# Four-wheeled pan and tilt camera robot

**Who needs it and why**
- Police search teams and bomb squads must look into rooms, under vehicles and behind cover before anyone goes in.
- Forces buy by tender: every figure below is checked at acceptance, and their own workshops repair the robot with hand tools.
- 100 robots a year.

**Size and movement**
- Pass an opening 350 mm wide and 260 mm high; turn on the spot within a 500 mm circle.
- At most 5.5 kg, ready to drive.
- At least 45 mm ground clearance; 0.7 m/s on the level; climb a 30° slope.
- Carried by one gloved hand: a grip opening of at least 35 x 100 mm that holds 135 N, and doesn't catch when driving.

**Seeing**
- Lens at least 180 mm above the floor. Pan 80° to each side; tilt from 25° down to 80° up.
- Light wherever the camera looks, and light ahead of the robot.
- The camera is the force's own: 0.26 kg in a frame 87 x 61 x 30 mm, whose microphone stands 4 mm out at one upper corner, with two 3 mm mounting fingers at 6 mm pitch for an M5 screw, micro HDMI output and USB-C supply (5 V, 6 W).
- Carry a 0.2 kg accessory in the frame's top shoe.

**Duty and safety**
- 1.5 hours per charge; charged without opening the robot.
- Control and live video to 300 m in line of sight.
- Stop within 1 s of losing the signal.
- Long use of the camera and lamps must never leave it unable to drive home.

**Environment**
- 0 to 40 °C; rain and splashes to IPX4; gravel, grass and wet floors.

**Maker**
- A small firm with machining, sheet metal, welding, printing and electronics benches, and outside suppliers for castings, mouldings, extrusions, rubber, finishing and catalogue parts.

**Design reasoning**

**What the robot has to survive**

I size at the brief's limits: 5.5 kg plus the 0.2 kg accessory, or 56 N.
- Slope of 30°: 56 x 0.5 = 28 N along the ground.
- Turning on the spot: the wheels scrub sideways.
- The head: camera and accessory out on an arm, on a robot that may stand on a slope.

**1. Skid steering, with a motor for each wheel**

A steered axle can't turn on the spot, so the two sides run against each other. I keep the wheelbase (176 mm) shorter than the track (260 mm), because scrub grows with wheelbase. At a friction of 0.7, the scrub moment is 56 x 0.7 x 0.088 = 3.4 N m. That is 13 N a side, or 0.44 N m a wheel.

One motor a side with a chain would need 0.89 N m in every turn, above the 0.65 N m rating of a 37 mm gearmotor. Four such motors stay under it, with no chain to keep clean.

On the slope the rear pair may carry everything: 28 x 0.067 / 2 = 0.94 N m each. That is over the rating but under the 1.1 N m at which the controller holds each motor. That allows short climbs only, so longer ones stay open.

**2. Tyre size follows from the belly**

The gearbox is 37 mm across, with its shaft 7 mm off the middle. I turn the shaft to the bottom. Its underside then lies 11.5 mm below the axle, and the belly's 16 mm below. With the shaft in the middle, the gearbox would break through the belly.

A 100 mm tyre would leave 34 mm of clearance. A 134 mm crawler tyre leaves 51 mm, or 49 mm under the screw heads. At 115 rpm it gives 0.8 m/s. Soft tyres with foam inserts are the only springs.

Each tyre is clamped, not glued: six M2.5 screws draw a bead ring and the wheel onto an inner ring. The wheel sits on a 12 mm hexagon with one M4 screw, so a workshop changes it with one key.

**3. A folded box between the tyres**

The hull is 203 mm wide and the tyres' inner faces stand 208 mm apart. At 100 a year a moulding tool isn't worth making, and a milled tub would turn most of a block into chips. So the walls are 1.5 mm 5052 aluminium, laser-cut and bent, with a 2 mm belly and a 3 mm deck. Holes over bent flanges are 3.8 mm for M3, to take up bending scatter.

The deck lifts off for service. It lies on 1.5 mm foam, and a spacer at each of its 12 screws stops the squeeze at 1 mm. A post in the middle of each end wall halves the 186 mm span between corner screws.

**4. The head: offset, and held from one side**

The camera hangs on an L bracket from one side of the tilt drive. A yoke would need a second arm and bearing beyond the microphone, which already reaches 90 mm from the robot's middle; the tyres start at 104 mm.

I set the pan axis 38 mm to the left. The head then spans 90 mm to the right and 82 mm to the left. On the centreline it would reach 128 mm, over a tyre.

The camera's middle sits 14.5 mm above the tilt axis. Lowering it onto the axis would bring the bracket's fittings from 17 mm to about 3 mm off the deck as they swing.

**5. Servo torque, and who carries the weight**

Both axes use a standard waterproof metal-geared servo: 2 N m at stall, about 0.65 N m for long.
- Tilt: camera 0.26 kg at 15 mm, plus the accessory at about 75 mm, is 0.04 + 0.15 = 0.19 N m.
- Pan, on a 30° side slope: 0.64 kg x 9.81 x 0.5 x 0.075 m = 0.24 N m.

The overhang on the pan axis is 0.64 x 9.81 x 0.075 = 0.47 N m. Fixed straight to the servo, the head would send every knock into its gearbox. Instead a 12 mm hollow shaft pulls up on a 6801 bearing through its collar, and the clamp hub presses down on a 26 mm thrust washer. The spline floats and only turns the head.

The tilt shaft is screwed to its spline and slides in a 6701 bearing, so that servo does share the load.

**6. Two packs, so that it always comes home**

One large pack would be lighter to wire, but an empty one strands the robot. I use two 11.1 V, 3 Ah packs: one drives; the other feeds the head, camera, video and lamps. The receiver takes supply from both. With the head pack empty and no picture, the robot could drive home only within sight. So when the driver calls for it, the driver board feeds head and video from the drive pack, for 10 minutes once per charge, through a lead between the two boards. A diode lets nothing flow into the empty pack. At 35 W on average, 1.5 hours takes 53 of 67 Wh, but neither pack may average more than 22 W.

Each pack charges through its own capped socket in the tail. The driver board brakes 0.5 s after the signal is lost.

**7. Leads across two moving axes**

Pan covers only 180°, so loops do without a slip ring. Three 7 mm ribbed conduits rise from two deck glands and come down to clips that aim them between the tyres. From there they run free to the head. Their slack loops are 214, 210 and 163 mm long.

**How each family is made**
- Hull sheets, posts, camera and lamp brackets: 5052, laser-cut, then bent, drilled or tapped where needed. Flat outlines and open bends keep them free of tooling.
- Servo and bearing plates: 6061, laser-cut, then drilled, with seats and the pan plate's gasket pocket machined.
- Wheels, rings, axle hubs, shafts, spacer: turned; all but the inner rings are then milled, drilled or broached. The spline sockets end in an undercut, where the broach runs out.
- Frame side plates, clamp hubs, light bar housings: milled.
- Circuit boards: FR4.
- Tray: milled from phenolic laminate. Gaskets and pads: cut from foam and silicone sheet.
- Bought: gearmotors, servos, bearings, tyres, packs, radios, switches, folding handle, glands, vents, lenses.

**Assembly**
1. Screw the video transmitter to the belly. Fit nuts, motors, seals and vents to the side walls, and set these on the belly.
2. Fit posts, panels and fittings to the end walls, and screw them on.
3. Load the tray with boards, receiver and packs, and lower it in.
4. Build the pan frame on the deck, then the tilt frame, bracket and lamps on it. A forked feeler holds the pan shaft up to its bearing while its hub is clamped.
5. Clip the conduits and sweep both axes. Plug in the leads, whose service loops let the deck lift 150 mm, and close it.
6. Mount the camera, hubs, wheels and antennas.

**Check against the brief**
- Opening: met, 312 x 231 mm with the head level and ahead, and no accessory on top. With one, whose middle stands at about 258 mm, the camera must be tilted up to pass; that is to be tried.
- Turning circle: met, 440 mm across the corners.
- Mass: 4.59 kg of 5.5 as drawn; met only if the missing brakes stay within the rest.
- Clearance: 49 mm at the screw heads against 45, so met only if the soft tyres sag by less than 4 mm, which is to be measured.
- Speed: met, 0.8 m/s.
- 30° slope: met for short climbs only. At 4.79 kg with the accessory, each rear motor may give 0.79 N m against 0.65 rated. Longer climbs need rests: at the mass limit's 0.94 N m a motor heats (0.94 / 0.65)² = 2.1 times as much as at its rating, so it may climb for just under half the time. How long it can climb at a stretch, and its grip on wet ground, are to be tested. If the buyer's slopes take longer, it needs gearmotors rated at 0.94 N m.
- Grip: met, 112 mm wide and 42 mm deep over the charging caps. The handle is rated at 500 N, and the three upper panel screws alone would take 135 N at 45 N each. Between them, the upper halves of wall and panel bend at 1370 / 10.5 = 131 MPa, under the sheet's yield of 193. Folded, it lies inside the tyres' outline.
- Lens height: met, 208 mm.
- Pan and tilt: met, 90° each way; 30° down to 90° up.
- Light: met, six lamps under the lens and four in the nose.
- Camera fit: met; its two fingers enter the mount's three, the frame stands 4.5 mm off the upright, and the supply gives 10 W for its 6.
- Accessory: met for servo torque; its sweep past the conduits is to be tested.
- Running time, radio and video reach, IPX4: to be tested.
- 0 to 40 °C: to be tested, with the lamps lit.
- Charging closed: met, at 2 A through tail sockets rated at 3 A.
- Driving home on an empty head pack: met, with a picture. The 300 m home take 6.3 minutes at 0.8 m/s, and the drive pack feeds head and video for 10. At 22 W that costs 3.7 Wh, and driving for as long at 22 W another 3.7. After 1.5 hours at 35 W, 14 of the 67 Wh are left, and with the head pack empty they are all in the drive pack.
- Stop on lost signal: missed on slopes. On the level the robot brakes after 0.5 s; to stand 0.5 s later takes 5.7 x 1.6 x 0.067 / 4 = 0.15 N m a wheel, and is to be timed. But on a slope only the shorted motors hold it, so it can creep. Each gearmotor needs a spring brake that holds 0.94 N m at the wheel and opens only on a drive command, so that its coil spares the drive pack. The mass limit leaves 0.9 kg for all four, but the video transmitter leaves only 17 mm behind the rear motors, so their room has to be worked out.
- Hand tools: met for wheels, packs, boards and servos; the bonded bearings are changed with their plates.

**What I traded away**
- The gearbox's own bearing carries each wheel, 24 mm out from its boss. A hard drop lands there, so the load has still to be checked against the maker's radial limit.
- The tyres run 2.5 mm from the hull, so gravel can rub or jam. Runs on gravel and grass are still to come; if it jams, longer axle hubs must widen the gap.
- Looking fully left, the head stands 38 mm ahead of the front tyres.
- Nothing locks the head when the power is off, so it can swing while carried. It needs a strap, which isn't drawn yet.
- There is no separate emergency stop; the drive switch on the tail cuts the motors. Whether that is enough, the buyer has yet to say.

I haven't drawn the gearmotors' brakes or the head's strap yet, so the model below lacks them. I release it for building only with them.

design.py (build123d, millimetres) builds the pieces and their assembly, and ends with product, the parts list, where each made piece names the folder of its shop programs. Its other words: bodies: what moves as one, the first standing still; joins: how the copies of a body hold; joints: a tree, each at 0 in the pose drawn; holds_by: the pair that keeps a setting, or hand, or load; flexible: thin and springy; stops: copies that meet at the end of a range; rolls: how it runs on the floor; cables: drawn only; order: each copy with the way it comes from, and how far; show: about six seconds of the product at work; along: threaded on before the wire is fixed; in_place: wound, tied or threaded where it sits; yearly: how many are made in a year; spec: the ratings, loads, sizes and flows of such a product; drives: what moves each axis; tools: tool points with their payload. Part 1 of 4:

FILE: design.py
"""Four-wheeled pan and tilt camera robot. The nose points to -y; left and right are the robot's own (left is +x)."""
import math

from build123d import *


UP = (Align.CENTER, Align.CENTER, Align.MIN)
DOWN = (Align.CENTER, Align.CENTER, Align.MAX)
SIDES = (-1, 1)
ABOVE, BELOW, AHEAD, BEHIND, LEFT, RIGHT = (0, 0, 1), (0, 0, -1), (0, -1, 0), (0, 1, 0), (1, 0, 0), (-1, 0, 0)
M3, M3_CLEAR, M3_WIDE = 3, 3.4, 3.8  # the wide hole takes up the scatter of bent flanges
M4, M4_CLEAR, M4_CORE = 4, 4.5, 3.3
M5, M5_CLEAR = 5, 5.5
WASHER_T = 0.5  # washer M3
CLINCH_HOLE = 4.2  # self-clinching nut or standoff M3

# Hull
HULL_W, HULL_L, WALL_H = 203, 245, 58
CLEARANCE = 51
BELLY_T, WALL_T, PANEL_T, DECK_T = 2, 1.5, 1.5, 3
GASKET_T, GASKET_GAP, GASKET_W = 1.5, 1, 14  # foam, squeezed by a third
DECK_SPACER_D, DECK_SPACER_HOLE, DECK_SPACER_KNURL = 6.3, 4.8, 0.08  # captive spacer round each deck screw, whose collar sets that squeeze
SLOPE = 10  # 45 degrees above and below each end face
END_FLANGE = 25.5  # from the end face to the flanges' inner edge
SIDE_FLANGE, SIDE_FLANGE_L = 14, 192
TAB_W, TAB_H = 15.5, 35  # corner tabs of the side walls
RELIEF = 1.5
DECK_L, DECK_R = 221, 3
PANEL_W, PANEL_H, PANEL_R = 199, 37, 5
FACE_X, FACE_Z = 91.5, 12.5
DECK_X, DECK_Y, DECK_END_Y = 93, 73, 102.5
POST_T, POST_WEB, POST_ARM = 8, 10, 9
VENT_Z, VENT_D, VENT_HOLE, VENT_THREAD = 13, 12, 12.2, 7  # breather M12 x 1.5 in each side wall, between the wheels
WALL_Z = CLEARANCE + BELLY_T + WALL_H / 2
DECK_Z = WALL_Z + WALL_H / 2 + GASKET_GAP
DECK_TOP = DECK_Z + DECK_T
SKIN_Y = HULL_L / 2 + PANEL_T
END_SKIN = PANEL_T + WALL_T
FACE_HOLES = [(x, z * FACE_Z) for x in (-FACE_X, 0, FACE_X) for z in SIDES]
NUT_HOLES = [(x * DECK_X, y) for x in SIDES for y in (-DECK_Y, 0, DECK_Y)] + [(x * DECK_X, y * DECK_END_Y) for y in SIDES for x in SIDES]
POST_HOLES = [(0, y * DECK_END_Y) for y in SIDES]

# Nose and tail fittings: distance from the middle, height over the wall's middle, hole
LARGE_LED = (47.5, 2.5, 8.2)
SMALL_LED = (30, 0, 8.2)
SWITCH = (18, -1, 19.2)  # 19 mm panel switch
SWITCH_DEPTH, SWITCH_TAB, SWITCH_PITCH = 30, 7, 9.5
CHARGE = (39, -4, 10.2)  # keyed M8 A socket of 4 contacts for a 3S balance charger, which takes no barrel plug
CHARGE_THREAD, CHARGE_FLANGE, CHARGE_FACE, CHARGE_NECK, CHARGE_TAG, TETHER_T = 10, 13, 3, 12, 3, 0.8
CHARGE_MOUTH, CHARGE_INSERT, CHARGE_DEPTH, CHARGE_PITCH = 8, 5.4, 7, 2.5
HANDLE = (61, 11.5, M4_CLEAR)
AERIAL = (75, 0, 6.5)  # SMA bulkhead socket
NOSE_FITTINGS = (LARGE_LED, SMALL_LED)
TAIL_FITTINGS = (SWITCH, CHARGE, HANDLE, AERIAL)
HANDLE_D, HANDLE_OUT, HANDLE_REACH, HANDLE_R = 8, 14, 38.5, 12  # swung out, it leaves 48 x 112 for a gloved hand
HANDLE_POST_D, HANDLE_TAP, HANDLE_PIN, HANDLE_TONGUE, HANDLE_EYE = 10, 9, 3, 4, 6
AERIAL_L, AERIAL_D, AERIAL_OUT, AERIAL_LEAN = 100, 8, 14, 14
GLANDS = [(-43, 38), (49, 64)]  # both outside the room that the head sweeps in pan and tilt together
GLAND_HOLE, GLAND_AF, GLAND_H, GLAND_RING, GLAND_THREAD = 20.2, 25, 27, 1, 8  # gland M20 x 1.5
INSERT_D, INSERT_FROM, INSERT_TO, GLAND_MOUTH = 17.2, 6.5, 25, 14.4
CONDUIT_D, CONDUIT_PITCH, CONDUIT_ROOT, RIB_PITCH, RIB_W = 7, 7.2, 5.6, 2.3, 1.2
CONDUIT_BORE, CONDUIT_BEND, SLEEVE_D, INSERT_SQUEEZE = 4.6, 15, 6.2, 2
VIDEO_LEAD, HEAD_LEAD, SERVO_LEAD, CAMERA_LEAD = 4, 3.4, 2.6, 2.6
# The three conduits lean back out of the head's sweep and come down to the deck, where P-clips hold them, aimed between the tyres; heights are over the deck
CLIP_W, CLIP_T, CLIP_REACH, CLIP_BORE, CLIP_PITCH = 10, 1.2, 11, 6.4, 9  # nylon P-clip 6 mm, which squeezes a conduit's ribs
CLIP_AXIS = CLIP_BORE / 2 + CLIP_T
CLIP_PAIR = Pos(-25, 67) * Rot(0, 0, -15)
# the middle of each conduit's clip, with its free loop leaving along x, and the side of the clip's screw
ANCHORS = {"video": (CLIP_PAIR * Pos(0, -CLIP_PITCH / 2), -1), "head": (CLIP_PAIR * Pos(0, CLIP_PITCH / 2), 1), "tilt": (Pos(72, 51) * Rot(0, 0, -130), 1)}
DECK_CLIPS = [at * Rot(0, 0, 90 + 90 * side) * Pos(0, -CLIP_REACH) for at, side in ANCHORS.values()]
CLIP_HOLES = [(clip.position.X, clip.position.Y) for clip in DECK_CLIPS]
# each conduit's lead, its place in its gland, the height of its first corner, its further corners, and how far behind its clip it comes down
RISERS = {"video": (VIDEO_LEAD, (GLANDS[0][0] - CONDUIT_PITCH / 2, GLANDS[0][1]), 38, [(-46, 55, 50), (-25, 83, 55)], 29),
          "head": (HEAD_LEAD, (GLANDS[0][0] + CONDUIT_PITCH / 2, GLANDS[0][1]), 38, [(-40, 56, 44), (-5, 87, 61)], 39),
          "tilt": (SERVO_LEAD, GLANDS[1], 36, [(61, 80, 47), (72, 88, 28)], 16)}

# Wheels: each is drawn about z, with the tyre's middle at z = 0 and its face toward +z
WHEELBASE, TRACK = 176, 260
TYRE_R, TYRE_W, CARCASS_R, CARCASS_W, CARCASS_T = 67, 52, 63, 46, 2.5
TREAD_W, TREAD_REPEATS = 40, 7
# one repeat of the tread: blocks as (across, along) corners, and shoulder blocks as (side, along, inner end, has a window)
TREAD_BLOCKS = [
    [(-12, -33), (-6, -34), (0, -29.5), (-6, -22.5), (-14, -24.5)],
    [(-12, -19.5), (-7, -20), (0, -14), (-3.5, -6.5), (-11.5, -9.5)],
    [(-14.5, -5), (-9, -4), (-4.5, -4), (0.5, -0.5), (-3.5, 7), (-13.5, 5.5)],
    [(-12, 9.5), (-6, 10), (2.5, 16.5), (-2.5, 23), (-11.5, 20.5)],
    [(2.5, -29), (8.5, -28), (11, -15.5), (5, -14.5), (-3, -21)],
    [(2, -12), (8, -12), (14, -9.5), (12.5, -1), (5, -1.5), (-1, -5.5)],
    [(3.5, 1.5), (7, 2), (11, 7), (11.5, 14.5), (4, 13.5), (-1, 8)],
    [(5.5, 17), (14.5, 18.5), (14, 27), (8, 28), (0.5, 24.5)],
]
SHOULDERS = [(-1, -31, 16.5, False), (-1, -16, 14.5, True), (-1, -1, 17, False), (-1, 14, 14.5, True),
             (1, -20, 13.5, True), (1, -5, 16.5, False), (1, 10, 14, True), (1, 25, 17, False)]
SHOULDER_L, LUG_R, LUG_L, LUG_W = 8.5, 53, 10, 7
RIM_D, RIM_W, RIM_LIP, SEAT_D = 62, 40, 2, 57  # 2.2 inch bead-lock rim
BEAD_T, BEAD_GAP = 3, 2.5
WHEEL_BACK, WHEEL_CENTRE = 5, 13.5  # heights of the wheel's back and of its sunk centre
DISH_R, CENTRE_R, CENTRE_GROOVE, CENTRE_H, CENTRE_EDGE = 24.5, 11.5, 2.5, 1.5, 0.5  # a groove leaves the centre standing as a chamfered disc
SPOKES, SPOKE_W, WINDOW_R, WINDOW_CORNER, WINDOW_TIP = 6, 8.5, 27, 2.2, 3.3
SPLIT_W, SPLIT_FROM, SPLIT_TO, SPLIT_FLOOR = 2.6, 14.5, 26, 11
CENTRE_HOLE, CENTRE_HOLE_R, CENTRE_HOLE_DEPTH = 2.5, 8, 2
BEAD_SCREW, BEAD_SCREW_R, BEAD_BOSS_R, BEAD_CLEAR, BEAD_SINK = 2.5, 25.5, 3.2, 2.9, 5.6
BEAD_RECESS, BEAD_RECESS_DEPTH = 3.5, 7
BEAD_RING_T, BEAD_RING_BORE = 8, 43
INNER_RING_D, INNER_RING_BORE, SEAT_PLAY = 61, 54.5, 0.1
HEX_AF, HEX_DEPTH, HEX_L, HEX_PLAY, HEX_CORNER = 12, 4, 3.5, 0.1, 1.6  # 12 mm wheel hexagon
AXLE_HUB_D, AXLE_HEX_D, AXLE_TAP, SET_SCREW_AT = 16, 13.2, 11, 5.5
LEAD_IN = 0.5

# Gearmotor of the 37 mm type
GEARBOX_D, GEARBOX_L, CAN_D, CAN_L, SHAFT_OFFSET = 37, 24, 34.5, 31, 7
AXLE_D, AXLE_FLAT, AXLE_L, AXLE_FLAT_L, BOSS_D, BOSS_H = 6, 5.5, 21, 12, 12, 6
MOTOR_CIRCLE, MOTOR_TAP, BOSS_HOLE, TAG_PITCH, TAG_L = 31, 3, 12.3, 22, 6
SEAL_H, SEAL_BITE = 3, 0.25  # V-ring V-6A as fitted; free it is 3.7 wide, so its lip is bent back by 0.7
MOTOR_X = HULL_W / 2 - WALL_T
MOTOR_HOLES = [(MOTOR_CIRCLE / 2 * math.cos(math.radians(a)), SHAFT_OFFSET + MOTOR_CIRCLE / 2 * math.sin(math.radians(a))) for a in (30, 150, 210, 330)]
AXLE_HUB_L = TRACK / 2 + WHEEL_BACK - (MOTOR_X + BOSS_H + SEAL_H)
AXLE_BORE_L = AXLE_L - BOSS_H - SEAL_H  # the hub's flat floor stops on the shaft's end, and so sets the seal's width

# Standard servo: the ears' underside is z = 0, the spline is the z axis, the long end lies toward +y
SERVO_L, SERVO_W, SERVO_R, SERVO_UP, SERVO_DOWN, SERVO_NEAR = 40, 20, 1.5, 10, 27, 10
EARS_L, EAR_T, EAR_PITCH, EAR_ROW = 54, 3, 48, 10
COLLAR_H, SPLINE_H, SPLINE_D, SPLINE_ROOT, SPLINE_TEETH = 5, 4, 5.9, 5.3, 25  # 25-tooth servo spline
GROMMET_Z = -16
SERVO_MID = SERVO_L / 2 - SERVO_NEAR
EAR_HOLES = [(x * EAR_ROW / 2, SERVO_MID + y * EAR_PITCH / 2) for x in SIDES for y in SIDES]
SERVO_PLAY, SERVO_END_PLAY, WINDOW_RELIEF = 0.25, 0.5, 1
LEAD_NOTCH = 4  # the lead passes it, laid flat on the case; the ear covers it

# Servo frames, in the servo's coordinates
PAN = dict(width=33.5, tail=33.5, height=24, lug_y=14, lug_h=4.5, ring=24, circle=19, hole=3.2, clock=0, waist=12, bearing=(21, 5, 14.9), bearing_ring=26, lip=19)
TILT = dict(width=40, tail=27, height=33, lug_y=15.5, lug_h=6, ring=31, circle=19.6, hole=M3_CLEAR, clock=22.5, waist=9.5, bearing=(18, 4, 14), bearing_ring=23, lip=16.6)
SERVO_PLATE_T, SERVO_PLATE_FRONT, SERVO_PLATE_REAR = 3, 19, 39
CHEEK_T, CHEEK_BORE, CHEEK_HOLES, LUG, ARM_W, BLEND_R = 3.5, 12.7, 8, 6.5, 5.5, 1.65
# ball bearings 6801 (pan) and 6701 (tilt) as outside, width and inner ring, bonded in their seats: a press would pinch their thin rings
BEARING_PLATE_T, BEARING_BORE, SEAT_DEPTH, BOND_PLAY = 5, 12, 4, 0.02
THRUST_BORE, THRUST_D = 14, 26  # thrust washer 14 x 26 x 1.5 under the pan hub
SHAFT_START = SERVO_UP + COLLAR_H + 0.5
SOCKET_WEB, SHAFT_BORE = 2, 6
UNDERCUT_D = 6.6  # behind the sockets' teeth: the broach runs out into it, and its chips fall free
SHAFT_D, SHAFT_COLLAR_D, SHAFT_FLOAT, SHAFT_PILOT = 11.97, 13.6, 0.3, 2.5
# The pan shaft's collar bears up on its bearing, and the hub down on the thrust washer: they take the head's overhang, and the spline,
# which floats in its socket, only turns it. The tilt shaft is screwed onto its spline, and floats in its bearing
PAN.update(bearing_z=PAN["height"] + SEAT_DEPTH - PAN["bearing"][1], collar_play=0, socket=5, undercut=1.5)
TILT.update(bearing_z=TILT["height"] + BEARING_PLATE_T - SEAT_DEPTH, collar_play=SHAFT_FLOAT, socket=SPLINE_H - 0.5, undercut=1)
HUB_D, HUB_T, HUB_BOSS_D, HUB_BOSS_H, HUB_CIRCLE = 26, 7, 13.8, 1.5, 19.6  # 0.770 inch hub pattern
PINCH_Y, EAR_W, EAR_END, EAR_EDGE, NOTCH_Y, SLIT_W = 12.7, 11, 16.2, 0.6, 9.6, 2
FLUTE_D, FLUTE_DEPTH, FLUTE_PITCH = 8, 0.6, 22.5  # three flutes between each two of a hub's screws
PAN_HUB_TURN = -67.5
TIE_W, TIE_T, TIE_LOCK = 2.5, 1, (4.5, 3.6)
TIE_Y, TIE_DROP = -7, 15.5  # cable tie under the tilt servo
TIE_HOLE = (1.2 - TIE_DROP, TIE_Y)
SPACER_D, SPACER_T, SPACER_BORE, SPACER_SOCKET, SPIGOT_H = 31, 6, 8, 3, 2
# The pan servo plate stands on the deck with a rim, which stops six screws when the foam gasket in its pocket is squeezed by a third
PAN_PLATE_T = SERVO_PLATE_T + GASKET_GAP
PAN_POCKET, PAN_GASKET_PLAY, PAN_GASKET_LIP, PAN_TAIL_Y = (26, 54, 10), 0.1, 0.6, 35
PAN_TAIL_HOLES = [(x * (PAN["width"] - LUG) / 2, PAN_TAIL_Y) for x in SIDES]
HUB_HOLES = [(x * HUB_CIRCLE / 8 ** 0.5, y * HUB_CIRCLE / 8 ** 0.5) for x in SIDES for y in SIDES]
PAN_X, PAN_Y = 38, -65  # the frame's four screws come up from under the deck, and their bright tips stand out of its lugs
PAN_Z = DECK_TOP + PAN_PLATE_T
SPACER_Z = PAN_Z + PAN["height"] + BEARING_PLATE_T + HUB_BOSS_H + HUB_T
TILT_Z = SPACER_Z + SPACER_T + TILT["width"] / 2
TILT_X = PAN_X + TILT["height"] / 2

# Head: its origin lies on the tilt axis, in the outer face of the tilt hub
HEAD_X = TILT_X - TILT["height"] - BEARING_PLATE_T - HUB_BOSS_H - HUB_T
BRACKET_T, BRACKET_L, BRACKET_TOP, BRACKET_DROP, BRACKET_BEND = 3, 73, 20, 42, 4.5
BRACKET_FRONT, BRACKET_REAR, BRACKET_CORNER, BRACKET_BORE = 15, 22, 3, 12.2
LAMP_PLATE_T, LAMP_PLATE_Y, LAMP_PLATE_TOP, LAMP_PLATE_STEP = 2, -20.5, 1, 14
FOOT_X, FOOT_W, FOOT_PITCH, FOOT_Y = -49, 49, 33, -9
MOUNT_Y, MOUNT_HOLE, MOUNT_THREAD = 9, 6.6, 6.35  # 1/4-20 tripod thread
BRACKET_SLOPE = 22.5  # the upright's top edge falls to the rear, and a clip astride it aims both conduits down and back
TWIN_CLIP_AT, TWIN_REACH = Pos(0, BRACKET_TOP) * Rot(0, 0, -BRACKET_SLOPE) * Pos(20, -CLIP_W / 2), (CLIP_W + CLIP_BORE) / 2  # its screw, as (y, z)
CORNER_TIE_X, INNER_TIE_X, EDGE_TIE_Y = -68, -19, 17  # ties round the bracket's rear edge
BAR_X, BAR_Z, BAR_L, BAR_H, BAR_T, BAR_RAISE = -44, -21, 84, 18.8, 7, 1.5
LENS_PITCH, LENS_D, LENS_SEAT, LENS_RING, BAR_WAIST, BAR_NOSE = 26, 13.5, 15, 17.6, 10, 7
BAR_SINK, BAR_SCREW_X = 6.7, -LENS_PITCH / 2
BAR_NUB, BAR_NUB_R = 1, 4.2  # the crest runs out over a nub at each end; the cutter's radius blends it in
LED_BOARD_L, LED_BOARD_W, PCB_T, LED_BOARD_R, LED_BOARD_HOLE = 78, 15.4, 1.6, 2, 6.4
BAR_PLAY, BAR_RELIEF, BAR_LEDGE, BAR_BOSS, BAR_NOTCH = 0.15, 2.2, 1, 6, 4
HEAT_PAD_L, HEAT_PAD_W, HEAT_PAD_T, HEAT_PAD_GAP = 68, 11.4, 1, 0.75  # squeezed by a quarter, it fills 82% of its pocket
BAR_LEAD_D, GROMMET_SQUEEZE = 2, 0.4
LED_TOP = HEAT_PAD_GAP + PCB_T
BAR_LEAD_Z = LED_TOP + 0.7
CAMERA_AT = (-45.5, 5, 14.5)
CAMERA_W, CAMERA_H, CAMERA_D, CAMERA_R = 71, 51, 27, 7
CAGE_X, CAGE_W, CAGE_H, CAGE_D, CAGE_R = -5.5, 87, 61, 30, 11
OPTIC_AT, OPTIC_W, OPTIC_OUT = (17.5, 11.5), 30, 6.5
SCREEN_AT, SCREEN_W = (-16.5, 5), 25.5
MIC_AT, MIC_D = (-44, 25), 17.5
FINGER_T, FINGER_R, FINGER_PITCH, PIVOT_H, MOUNT_D, MOUNT_H = 3, 7.5, 6, 15, 26, 7  # action camera finger mount
FINGERS_W = 2 * FINGER_PITCH + FINGER_T
BASE_TOP = BRACKET_T - BRACKET_DROP
HDMI_AT, USB_AT = (-42, -5), (-42, 13)
USB_PLUG_W, USB_PLUG_H, USB_LEAD_X = 14, 19, 7
SHOE_X, SHOE_Z, SHOE_PITCH, SHOE_RAIL, SHOE_L = 5, 3, 16, 3.5, 18
CAGE_BEZEL, CAGE_DOOR = 1.5, (21, 32)  # the sunk border round the camera's front, and the panel that carries the side shoe
CAGE_PIN, CAGE_SEAM_X, SCOOP_W, SCOOP_H, SCOOP_DEPTH = (23, 28.6), 27, 15, 14, 11
THUMB_THREAD, THUMB_NECK, THUMB_KNOB, THUMB_KEY = 20, 24, 10, 4

# Inside
TRAY_Z, TRAY_T, TRAY_W, TRAY_L = CLEARANCE + 8, 2, 172, 132
TONGUE_W, TONGUE_END, TRAY_BAY_W, TRAY_BAY_Y = 44, 94, 68, 49
TRAY_HOLES = [(x * 64, y * 60.5) for x in SIDES for y in SIDES]
PACK_X, PACK_W, PACK_L, PACK_H, PAD_T = 65, 35, 106, 26, 2
STRAP_Y, STRAP_W, STRAP_T, STRAP_SLOT = 24, 20, 1, 3.5
PACK_PLUG, PACK_TAPS = (0, 47), (0, 39)
STANDOFF_H, BOARD_INSET, BOARD_HOLE = 6, 4, 3.2
DRIVER_AT, DRIVER_SIZE = (0, -35), (80, 50)
POWER_AT, POWER_SIZE = (0, 19), (80, 54)
# sockets on the boards: place, pins, pitch (XT30 5, JST VH 3.96, JST XH 2.5, JST PH 2); the plugs of pack, switch, charger, cell taps and nose lamps fit no other socket
XT, VH, XH, PH = 5, 3.96, 2.5, 2
VH_PIN, VH_TAIL, VH_HOLE = 1.1, 3.7, 1.7  # the switch's socket has three ways, and no pin in the middle one
XT_W, XT_L, XT_H, XT_KEY, XT_WALL, XT_FLOOR = 5.2, 10.2, 10.7, 1.3, 0.6, 4.5  # XT30; it lies along y, with its keyed minus end toward +y
XT_PIN, XT_TAIL, XT_HOLE = 1.5, 3, 1.8
RADIO_PINS = 6


def inlet_sockets(x, y):
    """Where a board meets its pack; x, y is the supply socket."""
    return {"supply": ((x, y), 2, XT), "switch": ((x + 10, y), 3, VH), "charge": ((x + 24.5, y + 1.5), 5, XH), "taps": ((x + 25.7, y - 10.3), 2, PH)}


DRIVER_SOCKETS = {"front right": ((-26, -18.5), 2, VH), "front left": ((26, -18.5), 2, VH), "rear right": ((-26, 18.5), 2, VH), "rear left": ((26, 18.5), 2, VH),
                  **inlet_sockets(-11, 18.5), "radio": ((0, -20), RADIO_PINS, XH), "reserve": ((-34, 8), 2, XH)}
POWER_SOCKETS = {"head": ((-24, 22), 4, XH), "video": ((-11, 22), 2, XH), **inlet_sockets(-2, 20.5),
                 "nose lamps": ((-18, -22), 3, PH), "radio": ((-3, -22), RADIO_PINS, XH), "pan": ((13, -22), 3, XH), "tilt": ((25, -22), 3, XH), "reserve": ((-34, -12), 2, XH)}
PLUG_H, PLUG_END = {XT: 17, VH: 16, XH: 10, PH: 8}, {VH: 0, XH: 0.7, PH: 0.3}
RECEIVER_AT, RECEIVER_SIZE, TAPE_T = (0, -79), (36, 24, 12), 1
RECEIVER_PLUGS = [(x * 8.5, 6, RECEIVER_SIZE[2]) for x in SIDES]
VIDEO_AT, VIDEO_SIZE, VIDEO_PITCH = (0, 74), (56, 42, 15), (46, 32)
TRAY_TOP = TRAY_Z + TRAY_T
BOARD_Z = TRAY_TOP + STANDOFF_H
PACK_Z = TRAY_TOP + PAD_T


def pairs(fittings):
    """Each fitting on both sides of an end face."""
    return [(side * x, z, d) for x, z, d in fittings for side in SIDES]


def corners(at, size):
    return [(at[0] + x * size[0] / 2, at[1] + y * size[1] / 2) for x in SIDES for y in SIDES]


def board_holes(at, size):
    return corners(at, (size[0] - 2 * BOARD_INSET, size[1] - 2 * BOARD_INSET))


def frame_holes(frame):
    return corners((0, 0), (frame["width"] - LUG, 2 * frame["lug_y"]))


def strip(points, t, inside=None):
    """Section of sheet along its middle line; unless one is given, the inside radius is one thickness."""
    with BuildSketch() as section:
        with BuildLine():
            FilletPolyline(*points, radius=(inside or t) + t / 2)
        trace(line_width=t)
    return section.sketch


def turned(points):
    """A solid about z from (radius, height) corners."""
    with BuildPart() as part:
        with BuildSketch(Plane.XZ):
            Polygon(*points, align=None)
        revolve(axis=Axis.Z)
    return part.part


def inner_corners(sketch):
    """The re-entrant corners of a sketch, where a cutter leaves its radius."""
    face = sketch.face()
    inside = lambda v: sum(face.is_inside((v.X + 0.2 * math.cos(k * math.pi / 18), v.Y + 0.2 * math.sin(k * math.pi / 18), 0)) for k in range(36))
    return [v for v in face.outer_wire().vertices() if inside(v) > 20]


# ---------------------------------------------------------------- hull

def end_wall(fittings):
    """Outer face at y = 0, flanges toward +y."""
    mid, top = WALL_T / 2, (WALL_H - WALL_T) / 2
    knee = WALL_H / 2 - SLOPE - mid * math.tan(math.radians(22.5))
    with BuildPart() as wall:
        with BuildSketch(Plane.YZ):
            add(strip([(END_FLANGE, top), (mid + top - knee, top), (mid, knee), (mid, -knee), (mid + top - knee, -top), (END_FLANGE, -top)], WALL_T))
        extrude(amount=HULL_W / 2, both=True)
        with BuildSketch(Plane.XZ):
            with Locations(*FACE_HOLES):
                Circle(M3_WIDE / 2)
            for x, z, d in pairs(fittings):
                with Locations((x, z)):
                    Circle(d / 2)
        extrude(amount=-WALL_T, mode=Mode.SUBTRACT)
        with BuildSketch():
            with Locations(*[(x * DECK_X, HULL_L / 2 - DECK_END_Y) for x in SIDES]):
                Circle(CLINCH_HOLE / 2)
            with Locations((0, HULL_L / 2 - DECK_END_Y)):
                Circle(M3_WIDE / 2)
        extrude(amount=WALL_H, both=True, mode=Mode.SUBTRACT)
    return wall.part


def make_nose_wall():
    return end_wall(NOSE_FITTINGS)


def make_tail_wall():
    return end_wall(TAIL_FITTINGS)


def end_panel(fittings):
    with BuildPart() as panel:
        with BuildSketch():
            RectangleRounded(PANEL_W, PANEL_H, PANEL_R)
            with Locations(*FACE_HOLES):
                Circle(M3_WIDE / 2, mode=Mode.SUBTRACT)
            for x, z, d in pairs(fittings):
                with Locations((x, z)):
                    Circle(d / 2, mode=Mode.SUBTRACT)
        extrude(amount=PANEL_T)
    return panel.part


def make_nose_panel():
    return end_panel(NOSE_FITTINGS)


def make_tail_panel():
    return end_panel(TAIL_FITTINGS)


def side_web():
    """The flat of a side wall between its four bends; its corners follow the end walls' slopes."""
    end, top, flange = HULL_L / 2 - 3 * WALL_T, WALL_H / 2 - 2 * WALL_T, SIDE_FLANGE_L / 2
    under = WALL_H / 2 - WALL_T - 0.3
    slope = HULL_L / 2 + WALL_H / 2 - SLOPE - (WALL_T + 0.3) * math.sqrt(2)
    quarter = [(end, TAB_H / 2), (end - 0.8, TAB_H / 2), (end - 0.8, slope - end + 0.8), (slope - under, under), (flange + RELIEF, under),
               (flange + RELIEF, top - 1), (flange, top - 1), (flange, top)]
    half = quarter + [(-x, z) for x, z in quarter[::-1]]
    with BuildSketch() as web:
        Polygon(*half, *[(-x, -z) for x, z in half], align=None)
        for x in SIDES:
            with Locations((x * WHEELBASE / 2, TYRE_R - WALL_Z)):
                Circle(BOSS_HOLE / 2, mode=Mode.SUBTRACT)
                with Locations(*MOTOR_HOLES):
                    Circle(M3_CLEAR / 2, mode=Mode.SUBTRACT)
        with Locations((0, VENT_Z)):
            Circle(VENT_HOLE / 2, mode=Mode.SUBTRACT)
    return web.sketch


def make_side_wall():
    """Outer face at y = 0, flanges and corner tabs toward +y."""
    mid, top, end = WALL_T / 2, (WALL_H - WALL_T) / 2, HULL_L / 2 - 1.5 * WALL_T
    with BuildPart() as wall:
        with BuildSketch(Plane.XZ):
            add(side_web())
        extrude(amount=-WALL_T)
        for side in SIDES:
            with BuildSketch(Plane.YZ):
                add(strip([(mid, side * (top - 2 * WALL_T)), (mid, side * top), (SIDE_FLANGE, side * top)], WALL_T))
            extrude(amount=SIDE_FLANGE_L / 2, both=True)
            with BuildSketch():
                add(strip([(side * (end - 2 * WALL_T), mid), (side * end, mid), (side * end, TAB_W)], WALL_T))
            extrude(amount=TAB_H / 2, both=True)
        with Locations(*[(y, HULL_W / 2 - DECK_X) for y in (-DECK_Y, 0, DECK_Y)]):
            Cylinder(CLINCH_HOLE / 2, 2 * WALL_H, mode=Mode.SUBTRACT)
        with Locations(*[(0, HULL_W / 2 - FACE_X, z * FACE_Z) for z in SIDES]):
            Cylinder(CLINCH_HOLE / 2, HULL_L, rotation=(0, 90, 0), mode=Mode.SUBTRACT)
    return wall.part


def post_outline():
    """x runs inward from the end wall, y is upright."""
    top, reach, cut = WALL_H / 2 - WALL_T, END_FLANGE - WALL_T, SLOPE + 0.5
    with BuildSketch() as outline:
        Polygon((0, cut - top), (cut, -top), (reach, -top), (reach, POST_ARM - top), (POST_WEB, POST_ARM - top),
                (POST_WEB, top - POST_ARM), (reach, top - POST_ARM), (reach, top), (cut, top), (0, top - cut), align=None)
        fillet(inner_corners(outline.sketch_local), 4)
    return outline.sketch


def make_centre_post():
    with BuildPart() as post:
        extrude(post_outline(), amount=POST_T)
        for side in SIDES:
            with Locations(Plane((0, side * FACE_Z, POST_T / 2), z_dir=(-1, 0, 0))):
                Hole(M3 / 2, END_FLANGE)
        with Locations(Plane((HULL_L / 2 - WALL_T - DECK_END_Y, WALL_H / 2, POST_T / 2), z_dir=(0, 1, 0))):
            Hole(M3 / 2, WALL_H)
    return post.part


def hull_plate(hole=M3_WIDE):
    with BuildSketch() as plate:
        RectangleRounded(HULL_W, DECK_L, DECK_R)
        with Locations(*NUT_HOLES, *POST_HOLES):
            Circle(hole / 2, mode=Mode.SUBTRACT)
    return plate.sketch


def servo_window():
    with BuildSketch() as window:
        with Locations((0, SERVO_MID)):
            RectangleRounded(SERVO_W + 2 * SERVO_PLAY, SERVO_L + 2 * SERVO_END_PLAY, WINDOW_RELIEF)
        with Locations((0, -SERVO_NEAR)):
            RectangleRounded(LEAD_NOTCH, 2 * LEAD_NOTCH, 1.5)
    return window.sketch


def deck_outline():
    with BuildSketch() as outline:
        add(hull_plate(DECK_SPACER_HOLE))
        with Locations((PAN_X, PAN_Y)):
            add(servo_window(), mode=Mode.SUBTRACT)
        with Locations(*GLANDS):
            Circle(GLAND_HOLE / 2, mode=Mode.SUBTRACT)
        with Locations(*CLIP_HOLES):
            Circle(CLINCH_HOLE / 2, mode=Mode.SUBTRACT)
    return outline.sketch


def make_deck():
    with BuildPart() as deck:
        extrude(deck_outline(), amount=DECK_T)
        with Locations((PAN_X, PAN_Y)), Locations(*frame_holes(PAN), *PAN_TAIL_HOLES):
            Hole(M3_CLEAR / 2)
    return deck.part


def make_belly():
    with BuildPart() as belly:
        with BuildSketch():
            add(hull_plate())
            with Locations(*TRAY_HOLES):
                Circle(CLINCH_HOLE / 2, mode=Mode.SUBTRACT)
            with Locations(*corners(VIDEO_AT, VIDEO_PITCH)):
                Circle(M3_CLEAR / 2, mode=Mode.SUBTRACT)
        extrude(amount=BELLY_T)
    return belly.part


def make_deck_gasket():
    """Self-adhesive on top: it comes off with the deck."""
    with BuildPart() as gasket:
        with BuildSketch():
            add(hull_plate(DECK_SPACER_D + 0.6))
            RectangleRounded(HULL_W - 2 * GASKET_W, DECK_L - 2 * GASKET_W, DECK_R, mode=Mode.SUBTRACT)
        extrude(amount=GASKET_T)
    return gasket.part


def make_deck_spacer():
    """Its knurled shank is pressed into the deck from below, up to its collar; the deck's underside is z = 0."""
    bore, collar, shank = M3_WIDE / 2, DECK_SPACER_D / 2, (DECK_SPACER_HOLE + DECK_SPACER_KNURL) / 2
    return turned([(bore, -GASKET_GAP), (collar, -GASKET_GAP), (collar, 0), (shank, 0), (shank, DECK_T - LEAD_IN), (shank - 0.2, DECK_T - 0.2), (bore, DECK_T - 0.2)])


def make_handle():
    """The bail of a folding handle, folded toward -y; its pivot is the x axis. A detent in each post holds it folded or swung out."""
    x, neck = HANDLE[0], 7
    with BuildPart() as handle:
        with BuildLine():
            FilletPolyline((-x, -neck), (-x, -HANDLE_REACH), (x, -HANDLE_REACH), (x, -neck), radius=HANDLE_R)
        with BuildSketch(Plane.XZ.offset(neck)):
            with Locations((-x, 0)):
                Circle(HANDLE_D / 2)
        sweep()
        for side in SIDES:
            with BuildSketch(Plane.YZ.offset(side * x)):
                Circle(HANDLE_EYE / 2)
                Rectangle(neck, HANDLE_EYE, align=(Align.MAX, Align.CENTER))
                Circle(HANDLE_PIN / 2 + 0.03, mode=Mode.SUBTRACT)
            extrude(amount=HANDLE_TONGUE / 2, both=True)
    return handle.part


def make_handle_post():
    """Its foot is z = 0; the floor and the back of its slot stop the bail."""
    r, top, eye = HANDLE_POST_D / 2, HANDLE_OUT + 4.5, HANDLE_EYE / 2 + 0.02
    with BuildPart() as post:
        add(turned([(M4 / 2, 0), (r, 0), (r, top - 1), (r - 1, top), (0, top), (0, HANDLE_TAP), (M4 / 2, HANDLE_TAP)]))
        with Locations((0, eye, HANDLE_OUT - eye)):
            Box(HANDLE_TONGUE + 0.1, HANDLE_POST_D, top, align=(Align.CENTER, Align.MAX, Align.MIN), mode=Mode.SUBTRACT)
        with Locations((0, 0, HANDLE_OUT)):
            Cylinder(HANDLE_PIN / 2, HANDLE_TONGUE + 1, rotation=(0, 90, 0))
    return post.part


# ---------------------------------------------------------------- wheels

def tyre_section(inset, foot):
    """The carcass's outline, less inset, down to the bead at foot = (radius, half width)."""
    r, w = CARCASS_R - inset, CARCASS_W / 2 - inset
    knots = [foot, (42, w - 0.3), (r - 11, w - 0.5), (r - 4.4, w - 4), (math.sqrt(r ** 2 - (w - 10.2) ** 2), w - 10.2)]
    with BuildSketch() as section:
        with BuildLine():
            for side in SIDES:
                for k in (0, 2):
                    ThreePointArc(*[(a, side * b) for a, b in knots[k:k + 3]])
            ThreePointArc(knots[-1], (r, 0), (knots[-1][0], -knots[-1][1]))
            Line(foot, (foot[0], -foot[1]))
        make_face()
    return section.sketch


def tread_repeat():
    """The blocks and side lugs of one repeat."""
    edge, crown = TYRE_W / 2 - 2, math.sqrt(TYRE_R ** 2 - TREAD_W ** 2 / 4)
    with BuildPart() as band:
        with BuildSketch(Plane.XZ):
            with BuildLine():
                ThreePointArc((crown, TREAD_W / 2), (TYRE_R, 0), (crown, -TREAD_W / 2))
                Polyline((crown, TREAD_W / 2), (TYRE_R - 7.5, edge), (LUG_R, edge), (LUG_R, -edge), (TYRE_R - 7.5, -edge), (crown, -TREAD_W / 2))
            make_face()
            add(tyre_section(CARCASS_T / 2, (RIM_D / 2, RIM_W / 2 - RIM_LIP - 1)), mode=Mode.SUBTRACT)
        revolve(axis=Axis.Z)
    shoulders = [[(side * w, along + s) for w, s in ((inner + 0.5, -SHOULDER_L / 2), (inner, 0.3), (inner + 2, SHOULDER_L / 2), (TYRE_W, LUG_W / 2), (TYRE_W, -LUG_W / 2))]
                 for side, along, inner, _ in SHOULDERS]
    blocks = []
    for block in TREAD_BLOCKS + shoulders:
        middle = sum(s for _, s in block) / len(block)
        with BuildPart() as knob:
            with BuildSketch(Plane.YZ.offset(LUG_R - 3)):
                Polygon(*[(s - middle, w) for w, s in block], align=None)
            extrude(amount=TYRE_R - LUG_R + 4, dir=(1, 0, 0))
            add(band.part, mode=Mode.INTERSECT)
        blocks.append(knob.part.rotate(Axis.Z, math.degrees(middle / TYRE_R)))
    for side, along, _, window in SHOULDERS:
        out, root = TYRE_W / 2 - (0 if window else 1.2), CARCASS_W / 2 - 2.4
        with BuildPart() as lug:
            with Locations((LUG_R - 0.5, 0, side * (out + root) / 2)):
                Box(LUG_L, LUG_W - 0.4, out - root)
            if window:
                with Locations((LUG_R - 0.5, 0, side * out)):
                    Box(LUG_L - 4, LUG_W - 3.6, 3, mode=Mode.SUBTRACT)
        blocks.append(lug.part.rotate(Axis.Z, math.degrees(along / TYRE_R)))
    return blocks


def make_tyre():
    bead = RIM_W / 2 - RIM_LIP
    blocks = tread_repeat()
    with BuildPart() as tyre:
        with BuildSketch(Plane.XZ):
            add(tyre_section(0, (RIM_D / 2 + 0.2, bead)))
            with Locations((SEAT_D / 2, 0)):
                Rectangle((RIM_D - SEAT_D) / 2 + 0.2, 2 * bead, align=(Align.MIN, Align.CENTER))
            add(tyre_section(CARCASS_T, (RIM_D / 2 + 0.6, bead - BEAD_T)), mode=Mode.SUBTRACT)
            Rectangle(RIM_D + 1.2, 2 * (bead - BEAD_T), mode=Mode.SUBTRACT)
        revolve(axis=Axis.Z)
    return tyre.part.fuse(*[block.rotate(Axis.Z, 360 / TREAD_REPEATS * k) for k in range(TREAD_REPEATS) for block in blocks])


def make_tyre_foam():
    with BuildPart() as foam:
        with BuildSketch(Plane.XZ):
            add(tyre_section(CARCASS_T + 0.1, (INNER_RING_D / 2, RIM_W / 2 - RIM_LIP - BEAD_T - 0.8)))
        revolve(axis=Axis.Z)
    return foam.part


def wheel_window():
    """The opening between two spokes, about +x, with the boss of a bead screw in its rim."""
    half = math.radians(180 / SPOKES)
    apex = SPOKE_W / 2 / math.sin(half)
    with BuildSketch() as window:
        Polygon((apex, 0), (apex + RIM_D * math.cos(half), -RIM_D * math.sin(half)), (apex + RIM_D * math.cos(half), RIM_D * math.sin(half)), align=None)
        Circle(WINDOW_R, mode=Mode.INTERSECT)
        with Locations((BEAD_SCREW_R, 0)):
            Circle(BEAD_BOSS_R, mode=Mode.SUBTRACT)
        fillet([v for v in window.vertices() if abs(v.Y) > 1], WINDOW_CORNER)
        fillet(window.vertices().sort_by(Axis.X)[0], WINDOW_TIP)
    return window.sketch


def spoke_split():
    with BuildSketch() as split:
        with Locations(((SPLIT_FROM + SPLIT_TO) / 2, 0)):
            SlotCenterToCenter(SPLIT_TO - SPLIT_FROM, SPLIT_W)
    return split.sketch


def wheel_hexagon():
    with BuildSketch() as socket:
        RegularPolygon((HEX_AF + HEX_PLAY) / 2, 6, major_radius=False)
        fillet(socket.vertices(), HEX_CORNER)
    return socket.sketch


def wheel_profile():
    face, seat = RIM_W / 2, (SEAT_D - SEAT_PLAY) / 2
    return [(0, WHEEL_BACK), (seat - LEAD_IN, WHEEL_BACK), (seat, WHEEL_BACK + LEAD_IN), (seat, face - RIM_LIP), (RIM_D / 2, face - RIM_LIP),
            (RIM_D / 2, face - LEAD_IN), (RIM_D / 2 - LEAD_IN, face), (DISH_R, face), (CENTRE_R + CENTRE_GROOVE, WHEEL_CENTRE), (0, WHEEL_CENTRE)]


def make_wheel():
    with BuildPart() as wheel:
        add(turned(wheel_profile()))
        floor, wall = WHEEL_CENTRE - CENTRE_H, CENTRE_R + CENTRE_GROOVE
        add(turned([(CENTRE_R - CENTRE_EDGE, WHEEL_CENTRE), (CENTRE_R, WHEEL_CENTRE - CENTRE_EDGE), (CENTRE_R, floor), (wall, floor), (wall, WHEEL_CENTRE)]), mode=Mode.SUBTRACT)
        with BuildSketch():
            with PolarLocations(0, SPOKES):
                add(wheel_window())
            with PolarLocations(BEAD_SCREW_R, SPOKES):
                Circle(BEAD_SCREW / 2)
            Circle(M4_CLEAR / 2)
        extrude(amount=RIM_W, mode=Mode.SUBTRACT)
        with BuildSketch(Plane.XY.offset(SPLIT_FLOOR)):
            with PolarLocations(0, SPOKES, 180 / SPOKES):
                add(spoke_split())
        extrude(amount=RIM_W, mode=Mode.SUBTRACT)
        with Locations((0, 0, RIM_W / 2)), PolarLocations(BEAD_SCREW_R, SPOKES):
            Cylinder(BEAD_RECESS / 2, BEAD_RECESS_DEPTH, align=DOWN, mode=Mode.SUBTRACT)
        with Locations((0, 0, WHEEL_CENTRE)), PolarLocations(CENTRE_HOLE_R, SPOKES, 180 / SPOKES):
            CounterSinkHole(CENTRE_HOLE / 2, CENTRE_HOLE / 2 + CENTRE_EDGE, CENTRE_HOLE_DEPTH, 90)
        with BuildSketch(Plane.XY.offset(WHEEL_BACK)):
            add(wheel_hexagon())
        extrude(amount=HEX_DEPTH, mode=Mode.SUBTRACT)
    return wheel.part


def bead_ring_profile():
    seat, bore = (SEAT_D - SEAT_PLAY) / 2, BEAD_RING_BORE / 2
    return [(bore, -BEAD_RING_T), (seat - LEAD_IN, -BEAD_RING_T), (seat, LEAD_IN - BEAD_RING_T), (seat, -RIM_LIP), (RIM_D / 2, -RIM_LIP),
            (RIM_D / 2, -LEAD_IN), (RIM_D / 2 - LEAD_IN, 0), (bore, 0)]


def make_bead_ring():
    """Its outer face is z = 0; the spigot points to -z."""
    with BuildPart() as ring:
        add(turned(bead_ring_profile()))
        with PolarLocations(BEAD_SCREW_R, SPOKES):
            CounterSinkHole(BEAD_CLEAR / 2, BEAD_SINK / 2, counter_sink_angle=90)
    return ring.part


def inner_ring_profile():
    end, seat, land, low = RIM_W / 2 - RIM_LIP - BEAD_GAP, SEAT_D / 2, INNER_RING_BORE / 2, BEAD_RING_T - RIM_W / 2
    return [(seat + LEAD_IN, -end), (INNER_RING_D / 2, -end), (INNER_RING_D / 2, end), (seat + LEAD_IN, end), (seat, end - LEAD_IN), (seat, WHEEL_BACK),
            (land, WHEEL_BACK), (land, low), (seat, low), (seat, LEAD_IN - end)]


def make_inner_ring():
    """It presses both beads outward; wheel and bead ring stop on its land."""
    return turned(inner_ring_profile())


def axle_hub_profile():
    r, end = AXLE_HUB_D / 2, AXLE_HUB_L + HEX_L
    return [(AXLE_D / 2 + LEAD_IN, 0), (r - LEAD_IN, 0), (r, LEAD_IN), (r, AXLE_HUB_L), (AXLE_HEX_D / 2, AXLE_HUB_L), (AXLE_HEX_D / 2, end - LEAD_IN),
            (AXLE_HEX_D / 2 - LEAD_IN, end), (M4 / 2, end), (M4 / 2, end - AXLE_TAP), (M4_CORE / 2, end - AXLE_TAP), (M4_CORE / 2, AXLE_BORE_L),
            (AXLE_D / 2, AXLE_BORE_L), (AXLE_D / 2, LEAD_IN)]


def make_axle_hub():
    """The motor's end is z = 0; the set screw lies toward -y."""
    with BuildPart() as hub:
        add(turned(axle_hub_profile()))
        with BuildSketch(Plane.XY.offset(AXLE_HUB_L)):
            Circle(AXLE_HUB_D / 2)
            RegularPolygon(HEX_AF / 2, 6, major_radius=False, mode=Mode.SUBTRACT)
        extrude(amount=HEX_L, mode=Mode.SUBTRACT)
        with Locations(Plane((0, -AXLE_HUB_D / 2, SET_SCREW_AT), z_dir=(0, -1, 0))):
            Hole(M4 / 2, AXLE_HUB_D / 2)
    return hub.part


def make_gearmotor():
    """Its face is z = 0 and its shaft the z axis; the gearbox's middle lies toward +y."""
    with BuildPart() as motor:
        with Locations((0, SHAFT_OFFSET)):
            Cylinder(GEARBOX_D / 2, GEARBOX_L, align=DOWN)
            Cylinder(CAN_D / 2, GEARBOX_L + CAN_L, align=DOWN)
        rims = motor.edges().filter_by(GeomType.CIRCLE).group_by(Axis.Z)
        chamfer(rims[0] + rims[-1], 0.8)
        with Locations((0, SHAFT_OFFSET, -GEARBOX_L - CAN_L)):
            Cylinder(5, 2.5, align=DOWN)
            with GridLocations(TAG_PITCH, 0, 2, 1):
                Box(0.5, 3, TAG_L, align=DOWN)
        Cylinder(BOSS_D / 2, BOSS_H, align=UP)
        Cylinder(AXLE_D / 2 + 0.03, 2 * BOSS_H, mode=Mode.SUBTRACT)
        with Locations(*MOTOR_HOLES):
            Hole(M3 / 2, MOTOR_TAP)
    return motor.part


def make_motor_shaft():
    with BuildPart() as shaft:
        add(turned([(0, 0.1 - BOSS_H), (AXLE_D / 2 - 0.01, 0.1 - BOSS_H), (AXLE_D / 2 - 0.01, AXLE_L - 0.5), (AXLE_D / 2 - 0.5, AXLE_L), (0, AXLE_L)]))
        with Locations((0, AXLE_D / 2 - AXLE_FLAT, AXLE_L)):
            Box(AXLE_D, AXLE_D, AXLE_FLAT_L, align=(Align.CENTER, Align.MAX, Align.MAX), mode=Mode.SUBTRACT)
    return shaft.part


def make_shaft_seal():
    """V-ring V-6A: its body grips the shaft, the hub backs it, and its lip presses on the gearbox's boss."""
    r = AXLE_D / 2 - 0.1
    return turned([(r, SEAL_H), (r, 0.9), (4.7, -SEAL_BITE), (5, 0.4 - SEAL_BITE), (3.7, 1), (5, 1), (5, SEAL_H)])


# ---------------------------------------------------------------- pan and tilt

def spline_outline(play=0.0):
    """Corners of the servo spline."""
    radii = (SPLINE_D / 2 + play, SPLINE_ROOT / 2 + play)
    return [(radii[k % 2] * math.cos(k * math.pi / SPLINE_TEETH), radii[k % 2] * math.sin(k * math.pi / SPLINE_TEETH)) for k in range(2 * SPLINE_TEETH)]


def make_servo():
    with BuildPart() as case:
        with BuildSketch(Plane.XY.offset(-SERVO_DOWN)):
            with Locations((0, SERVO_MID)):
                RectangleRounded(SERVO_W, SERVO_L, SERVO_R)
        extrude(amount=SERVO_DOWN + SERVO_UP)
        chamfer(case.edges().group_by(Axis.Z)[0], 0.7)
        with BuildSketch():
            with Locations((0, SERVO_MID)):
                RectangleRounded(SERVO_W - 1, EARS_L, 1.5)
            with Locations(*EAR_HOLES):
                Circle(M3_CLEAR / 2, mode=Mode.SUBTRACT)
        extrude(amount=EAR_T)
        with BuildSketch(Plane.YZ):  # ribs over the ears
            with Locations((SERVO_MID, EAR_T)):
                Trapezoid(EARS_L - 1, 4, 32, align=(Align.CENTER, Align.MIN))
        extrude(amount=0.6, both=True)
        with Locations((0, 0, SERVO_UP)):  # stepped collar of the output bearing
            for d, h in ((18, 1.5), (14.5, 3.5), (11, COLLAR_H)):
                Cylinder(d / 2, h, align=UP)
            Cylinder(SPLINE_D / 2 + 0.05, COLLAR_H, align=UP, mode=Mode.SUBTRACT)
        with BuildSketch(Plane.XY.offset(3 - SERVO_DOWN)):  # seam of the floor
            with Locations((0, SERVO_MID)):
                Rectangle(SERVO_W + 1, SERVO_L + 1)
                RectangleRounded(SERVO_W - 0.6, SERVO_L - 0.6, 1.2, mode=Mode.SUBTRACT)
        extrude(amount=0.3, mode=Mode.SUBTRACT)
        with Locations((0, SERVO_MID, -SERVO_DOWN)), GridLocations(SERVO_W - 4.4, SERVO_L - 4.4, 2, 2):  # screws of the floor, sunk in its corners
            Cylinder(2.6, 2, align=UP, mode=Mode.SUBTRACT)
            with Locations((0, 0, 2)):
                Cylinder(1.6, 1.4, align=DOWN)
        with BuildSketch(Plane.XZ.offset(SERVO_NEAR)):  # grommet of the lead
            with Locations((0, GROMMET_Z)):
                Circle(5.7)
                Circle(4.7, mode=Mode.SUBTRACT)
                Circle(2)
        extrude(amount=-0.8, mode=Mode.SUBTRACT)
    return case.part


def make_servo_spline():
    top = SERVO_UP + COLLAR_H + SPLINE_H
    with BuildPart() as output:
        with Locations((0, 0, SERVO_UP + 0.1)):
            Cylinder(SPLINE_D / 2, COLLAR_H - 0.1, align=UP)
        with BuildSketch(Plane.XY.offset(SERVO_UP + COLLAR_H)):
            Polygon(*spline_outline(), align=None)
        extrude(amount=SPLINE_H)
        with Locations((0, 0, top)):
            Hole(M3 / 2, 6)
    return output.part


def servo_plate_outline(frame):
    half, shoulder, tail = frame["width"] / 2, frame["lug_y"] + LUG / 2, frame["tail"] / 2
    side = [(half, -SERVO_PLATE_FRONT), *[(half, shoulder + 1), (tail, shoulder + 7)] * (tail < half), (tail, SERVO_PLATE_REAR)]
    with BuildSketch() as outline:
        Polygon(*side, *[(-x, y) for x, y in side[::-1]], align=None)
        fillet(outline.vertices(), 2)
        add(servo_window(), mode=Mode.SUBTRACT)
    return outline.sketch


def servo_plate(frame, t):
    with BuildPart() as plate:
        extrude(servo_plate_outline(frame), amount=t, dir=(0, 0, -1))
        with Locations(*frame_holes(frame)):
            Hole(M3_CLEAR / 2)
        with Locations(*EAR_HOLES):
            Hole(M3 / 2)
    return plate.part

def pan_pocket(inset=0.0):
    w, length, r = PAN_POCKET
    with BuildSketch() as pocket:
        with Locations((0, SERVO_MID)):
            RectangleRounded(w - 2 * inset, length - 2 * inset, r - inset)
    return pocket.sketch


def make_pan_servo_plate():
    with BuildPart() as plate:
        add(servo_plate(PAN, PAN_PLATE_T))
        with BuildSketch(Plane.XY.offset(-PAN_PLATE_T)):
            add(pan_pocket())
        extrude(amount=GASKET_GAP, mode=Mode.SUBTRACT)
        with Locations(*PAN_TAIL_HOLES):
            Hole(M3 / 2)
    return plate.part


def make_tilt_servo_plate():
    with BuildPart() as plate:
        add(servo_plate(TILT, SERVO_PLATE_T))
        with Locations(TIE_HOLE):
            Hole(M3_CLEAR / 2)
    return plate.part


def tie_loop(lock, leads, plate=None):
    """A cable tie about z, drawn tight round leads at (x, y, diameter) and a plate's section between two corners; lock is the place of its head."""
    with BuildPart() as tie:
        with BuildSketch():
            with BuildLine() as held:
                for x, y, d in leads:
                    CenterArc((x, y), d / 2, 0, 360)
                if plate:
                    (x0, y0), (x1, y1) = plate
                    Polyline((x0, y0), (x1, y0), (x1, y1), (x0, y1), close=True)
            inside = make_hull(held.edges())
            offset(amount=TIE_T)
            add(inside, mode=Mode.SUBTRACT)
        extrude(amount=TIE_W / 2, both=True)
        with Locations(lock):
            Box(TIE_LOCK[1], TIE_LOCK[0], TIE_LOCK[0], align=(Align.MIN, Align.CENTER, Align.CENTER))
    return tie.part


def make_cable_tie():
    """In the servo's coordinates: through the tilt servo plate, round its lower edge and round the conduit."""
    r, edge = CONDUIT_D / 2, -TILT["width"] / 2
    with BuildPart() as tie:
        with BuildSketch(Plane.XZ.offset(-TIE_Y)):
            with BuildLine():
                Polyline((-TIE_DROP, -SERVO_PLATE_T - r), (-TIE_DROP, 0), (edge, 0), (-TIE_DROP - 2 * r, -SERVO_PLATE_T), (-TIE_DROP - 2 * r, -SERVO_PLATE_T - r))
                RadiusArc((-TIE_DROP - 2 * r, -SERVO_PLATE_T - r), (-TIE_DROP, -SERVO_PLATE_T - r), -r)
            inside = make_face()
            offset(amount=TIE_T)
            add(inside, mode=Mode.SUBTRACT)
        extrude(amount=TIE_W / 2, both=True)
        with Locations((-TIE_DROP, TIE_Y, -SERVO_PLATE_T - r)):  # its lock
            Box(TIE_LOCK[1], TIE_LOCK[0], TIE_LOCK[0], align=(Align.MIN, Align.CENTER, Align.CENTER))
    return tie.part


def make_pan_gasket():
    """Closed-cell foam. The rim of its window stretches over the lead, and grips the servo's case."""
    with BuildPart() as gasket:
        with BuildSketch():
            add(pan_pocket(PAN_GASKET_PLAY))
            with Locations((0, SERVO_MID)):
                RectangleRounded(SERVO_W - 2 * PAN_GASKET_LIP, SERVO_L - 2 * PAN_GASKET_LIP, SERVO_R - PAN_GASKET_LIP, mode=Mode.SUBTRACT)
        extrude(amount=GASKET_T)
        with Locations(*frame_holes(PAN)):
            Hole(M3_CLEAR / 2)
    return gasket.part


def cheek_lugs(frame):
    return corners((0, 0), (2 * frame["lug_y"], frame["height"] - frame["lug_h"]))


def cheek_outline(frame):
    """A ring whose four arms run out into the lugs; x lies along the servo, y along its shaft."""
    reach, root, top = frame["lug_y"] + LUG / 2, frame["lug_y"] - LUG / 2, frame["height"] / 2
    under = top - frame["lug_h"]
    arm = [(root - 2 - top + under, under), (root - 2, top), (reach, top), (reach, under)]
    with BuildSketch() as outline:
        Circle(frame["ring"] / 2)
        for x in SIDES:
            for y in SIDES:
                Polygon(*[(x * a, y * b) for a, b in arm][::-x * y], align=None)
        fillet(inner_corners(outline.sketch_local), BLEND_R)
    return outline.sketch


def bearing_plate_outline(frame):
    """A ring with an arm to each of its four pads."""
    with BuildSketch() as outline:
        Circle(frame["bearing_ring"] / 2)
        for x, y in frame_holes(frame):
            with Locations(Location((x / 2, y / 2), math.degrees(math.atan2(y, x)))):
                Rectangle(math.hypot(x, y), ARM_W)
        with Locations(*frame_holes(frame)):
            Rectangle(LUG, LUG)
        fillet(inner_corners(outline.sketch_local), 0.8)
    return outline.sketch


def cheek(frame):
    """Side plate of a servo frame: its outer face is z = 0, and its four tapped lugs stand inward."""
    with BuildPart() as plate:
        extrude(cheek_outline(frame), amount=CHEEK_T)
        with Locations(*cheek_lugs(frame)):
            Box(LUG, frame["lug_h"], LUG, align=UP)
        Hole(CHEEK_BORE / 2)
        with PolarLocations(frame["circle"] / 2, CHEEK_HOLES, frame["clock"]):
            Hole(frame["hole"] / 2)
        with Locations(*[(x, y, LUG / 2) for x, y in cheek_lugs(frame)]):
            Cylinder(M3 / 2, frame["lug_h"] + 2, rotation=(90, 0, 0), mode=Mode.SUBTRACT)
    return plate.part


def make_pan_cheek():
    return cheek(PAN)


def make_tilt_cheek():
    return cheek(TILT)


def bearing_seat(frame):
    return frame["bearing"][0] + BOND_PLAY


def bearing_plate(frame):
    """Its seat opens toward +z; the pan frame's plate is fitted seat down."""
    seat = bearing_seat(frame) / 2
    with BuildPart() as plate:
        extrude(bearing_plate_outline(frame), amount=BEARING_PLATE_T)
        with Locations((0, 0, BEARING_PLATE_T)):
            CounterBoreHole(frame["lip"] / 2, seat, SEAT_DEPTH)
            Cone(seat, seat + 0.3, 0.3, align=DOWN, mode=Mode.SUBTRACT)
        with Locations(*frame_holes(frame)):
            Hole(M3_CLEAR / 2)
    return plate.part


def make_pan_bearing_plate():
    return bearing_plate(PAN)


def make_tilt_bearing_plate():
    return bearing_plate(TILT)


def make_bearing_outer(frame):
    """With its balls and seals."""
    d, w, inner = frame["bearing"]
    r, bore, seal = d / 2, inner / 2 + 0.05, (d + inner) / 4 + 0.05
    return turned([(seal, 0), (r - 0.2, 0), (r, 0.2), (r, w - 0.2), (r - 0.2, w), (seal, w), (seal, w - 0.3), (bore, w - 0.3), (bore, 0.3), (seal, 0.3)])


def make_bearing_inner(frame):
    _, w, inner = frame["bearing"]
    return make_washer(BEARING_BORE, inner, w)


def shaft_profile(frame):
    """Outside of a spline shaft as (radius, height) from its socket end: waist, collar, and the seat of bearing and hub."""
    seat = frame["bearing_z"] - frame["collar_play"] - SHAFT_START
    end = frame["height"] + BEARING_PLATE_T + HUB_BOSS_H + HUB_T + SHAFT_PILOT - SHAFT_START
    waist, collar = frame["waist"] / 2, SHAFT_COLLAR_D / 2
    return [(waist - 0.3, 0), (waist, 0.3), (waist, seat - 1), (collar, seat - 1), (collar, seat), (SHAFT_D / 2, seat),
            (SHAFT_D / 2, end - LEAD_IN), (SHAFT_D / 2 - LEAD_IN, end)]


def spline_shaft(frame):
    outside, floor = shaft_profile(frame), frame["socket"] + SOCKET_WEB
    with BuildPart() as shaft:
        add(turned(outside + [(SHAFT_BORE / 2, outside[-1][1]), (SHAFT_BORE / 2, floor), (M3_CLEAR / 2, floor), (M3_CLEAR / 2, 0)]))
        with BuildSketch():
            Polygon(*spline_outline(0.02), align=None)
        extrude(amount=frame["socket"], mode=Mode.SUBTRACT)
        with Locations((0, 0, frame["socket"])):
            Cylinder(UNDERCUT_D / 2, frame["undercut"], align=DOWN, mode=Mode.SUBTRACT)
    return shaft.part


def make_pan_shaft():
    return spline_shaft(PAN)


def make_tilt_shaft():
    return spline_shaft(TILT)


def hub_outline():
    with BuildSketch() as outline:
        Circle(HUB_D / 2)
        with Locations((0, -NOTCH_Y)):
            Rectangle(HUB_D, HUB_D, align=(Align.CENTER, Align.MAX), mode=Mode.SUBTRACT)
        Rectangle(EAR_W, EAR_END, align=(Align.CENTER, Align.MAX))
        chamfer(outline.vertices().group_by(Axis.Y)[0], EAR_EDGE)
    return outline.sketch


def hub_flutes():
    reach = (HUB_D + FLUTE_D) / 2 - FLUTE_DEPTH
    angles = [math.radians(quarter + k * FLUTE_PITCH) for quarter in (0, 90, 180) for k in (-1, 0, 1)]
    return [(reach * math.cos(a), reach * math.sin(a)) for a in angles]
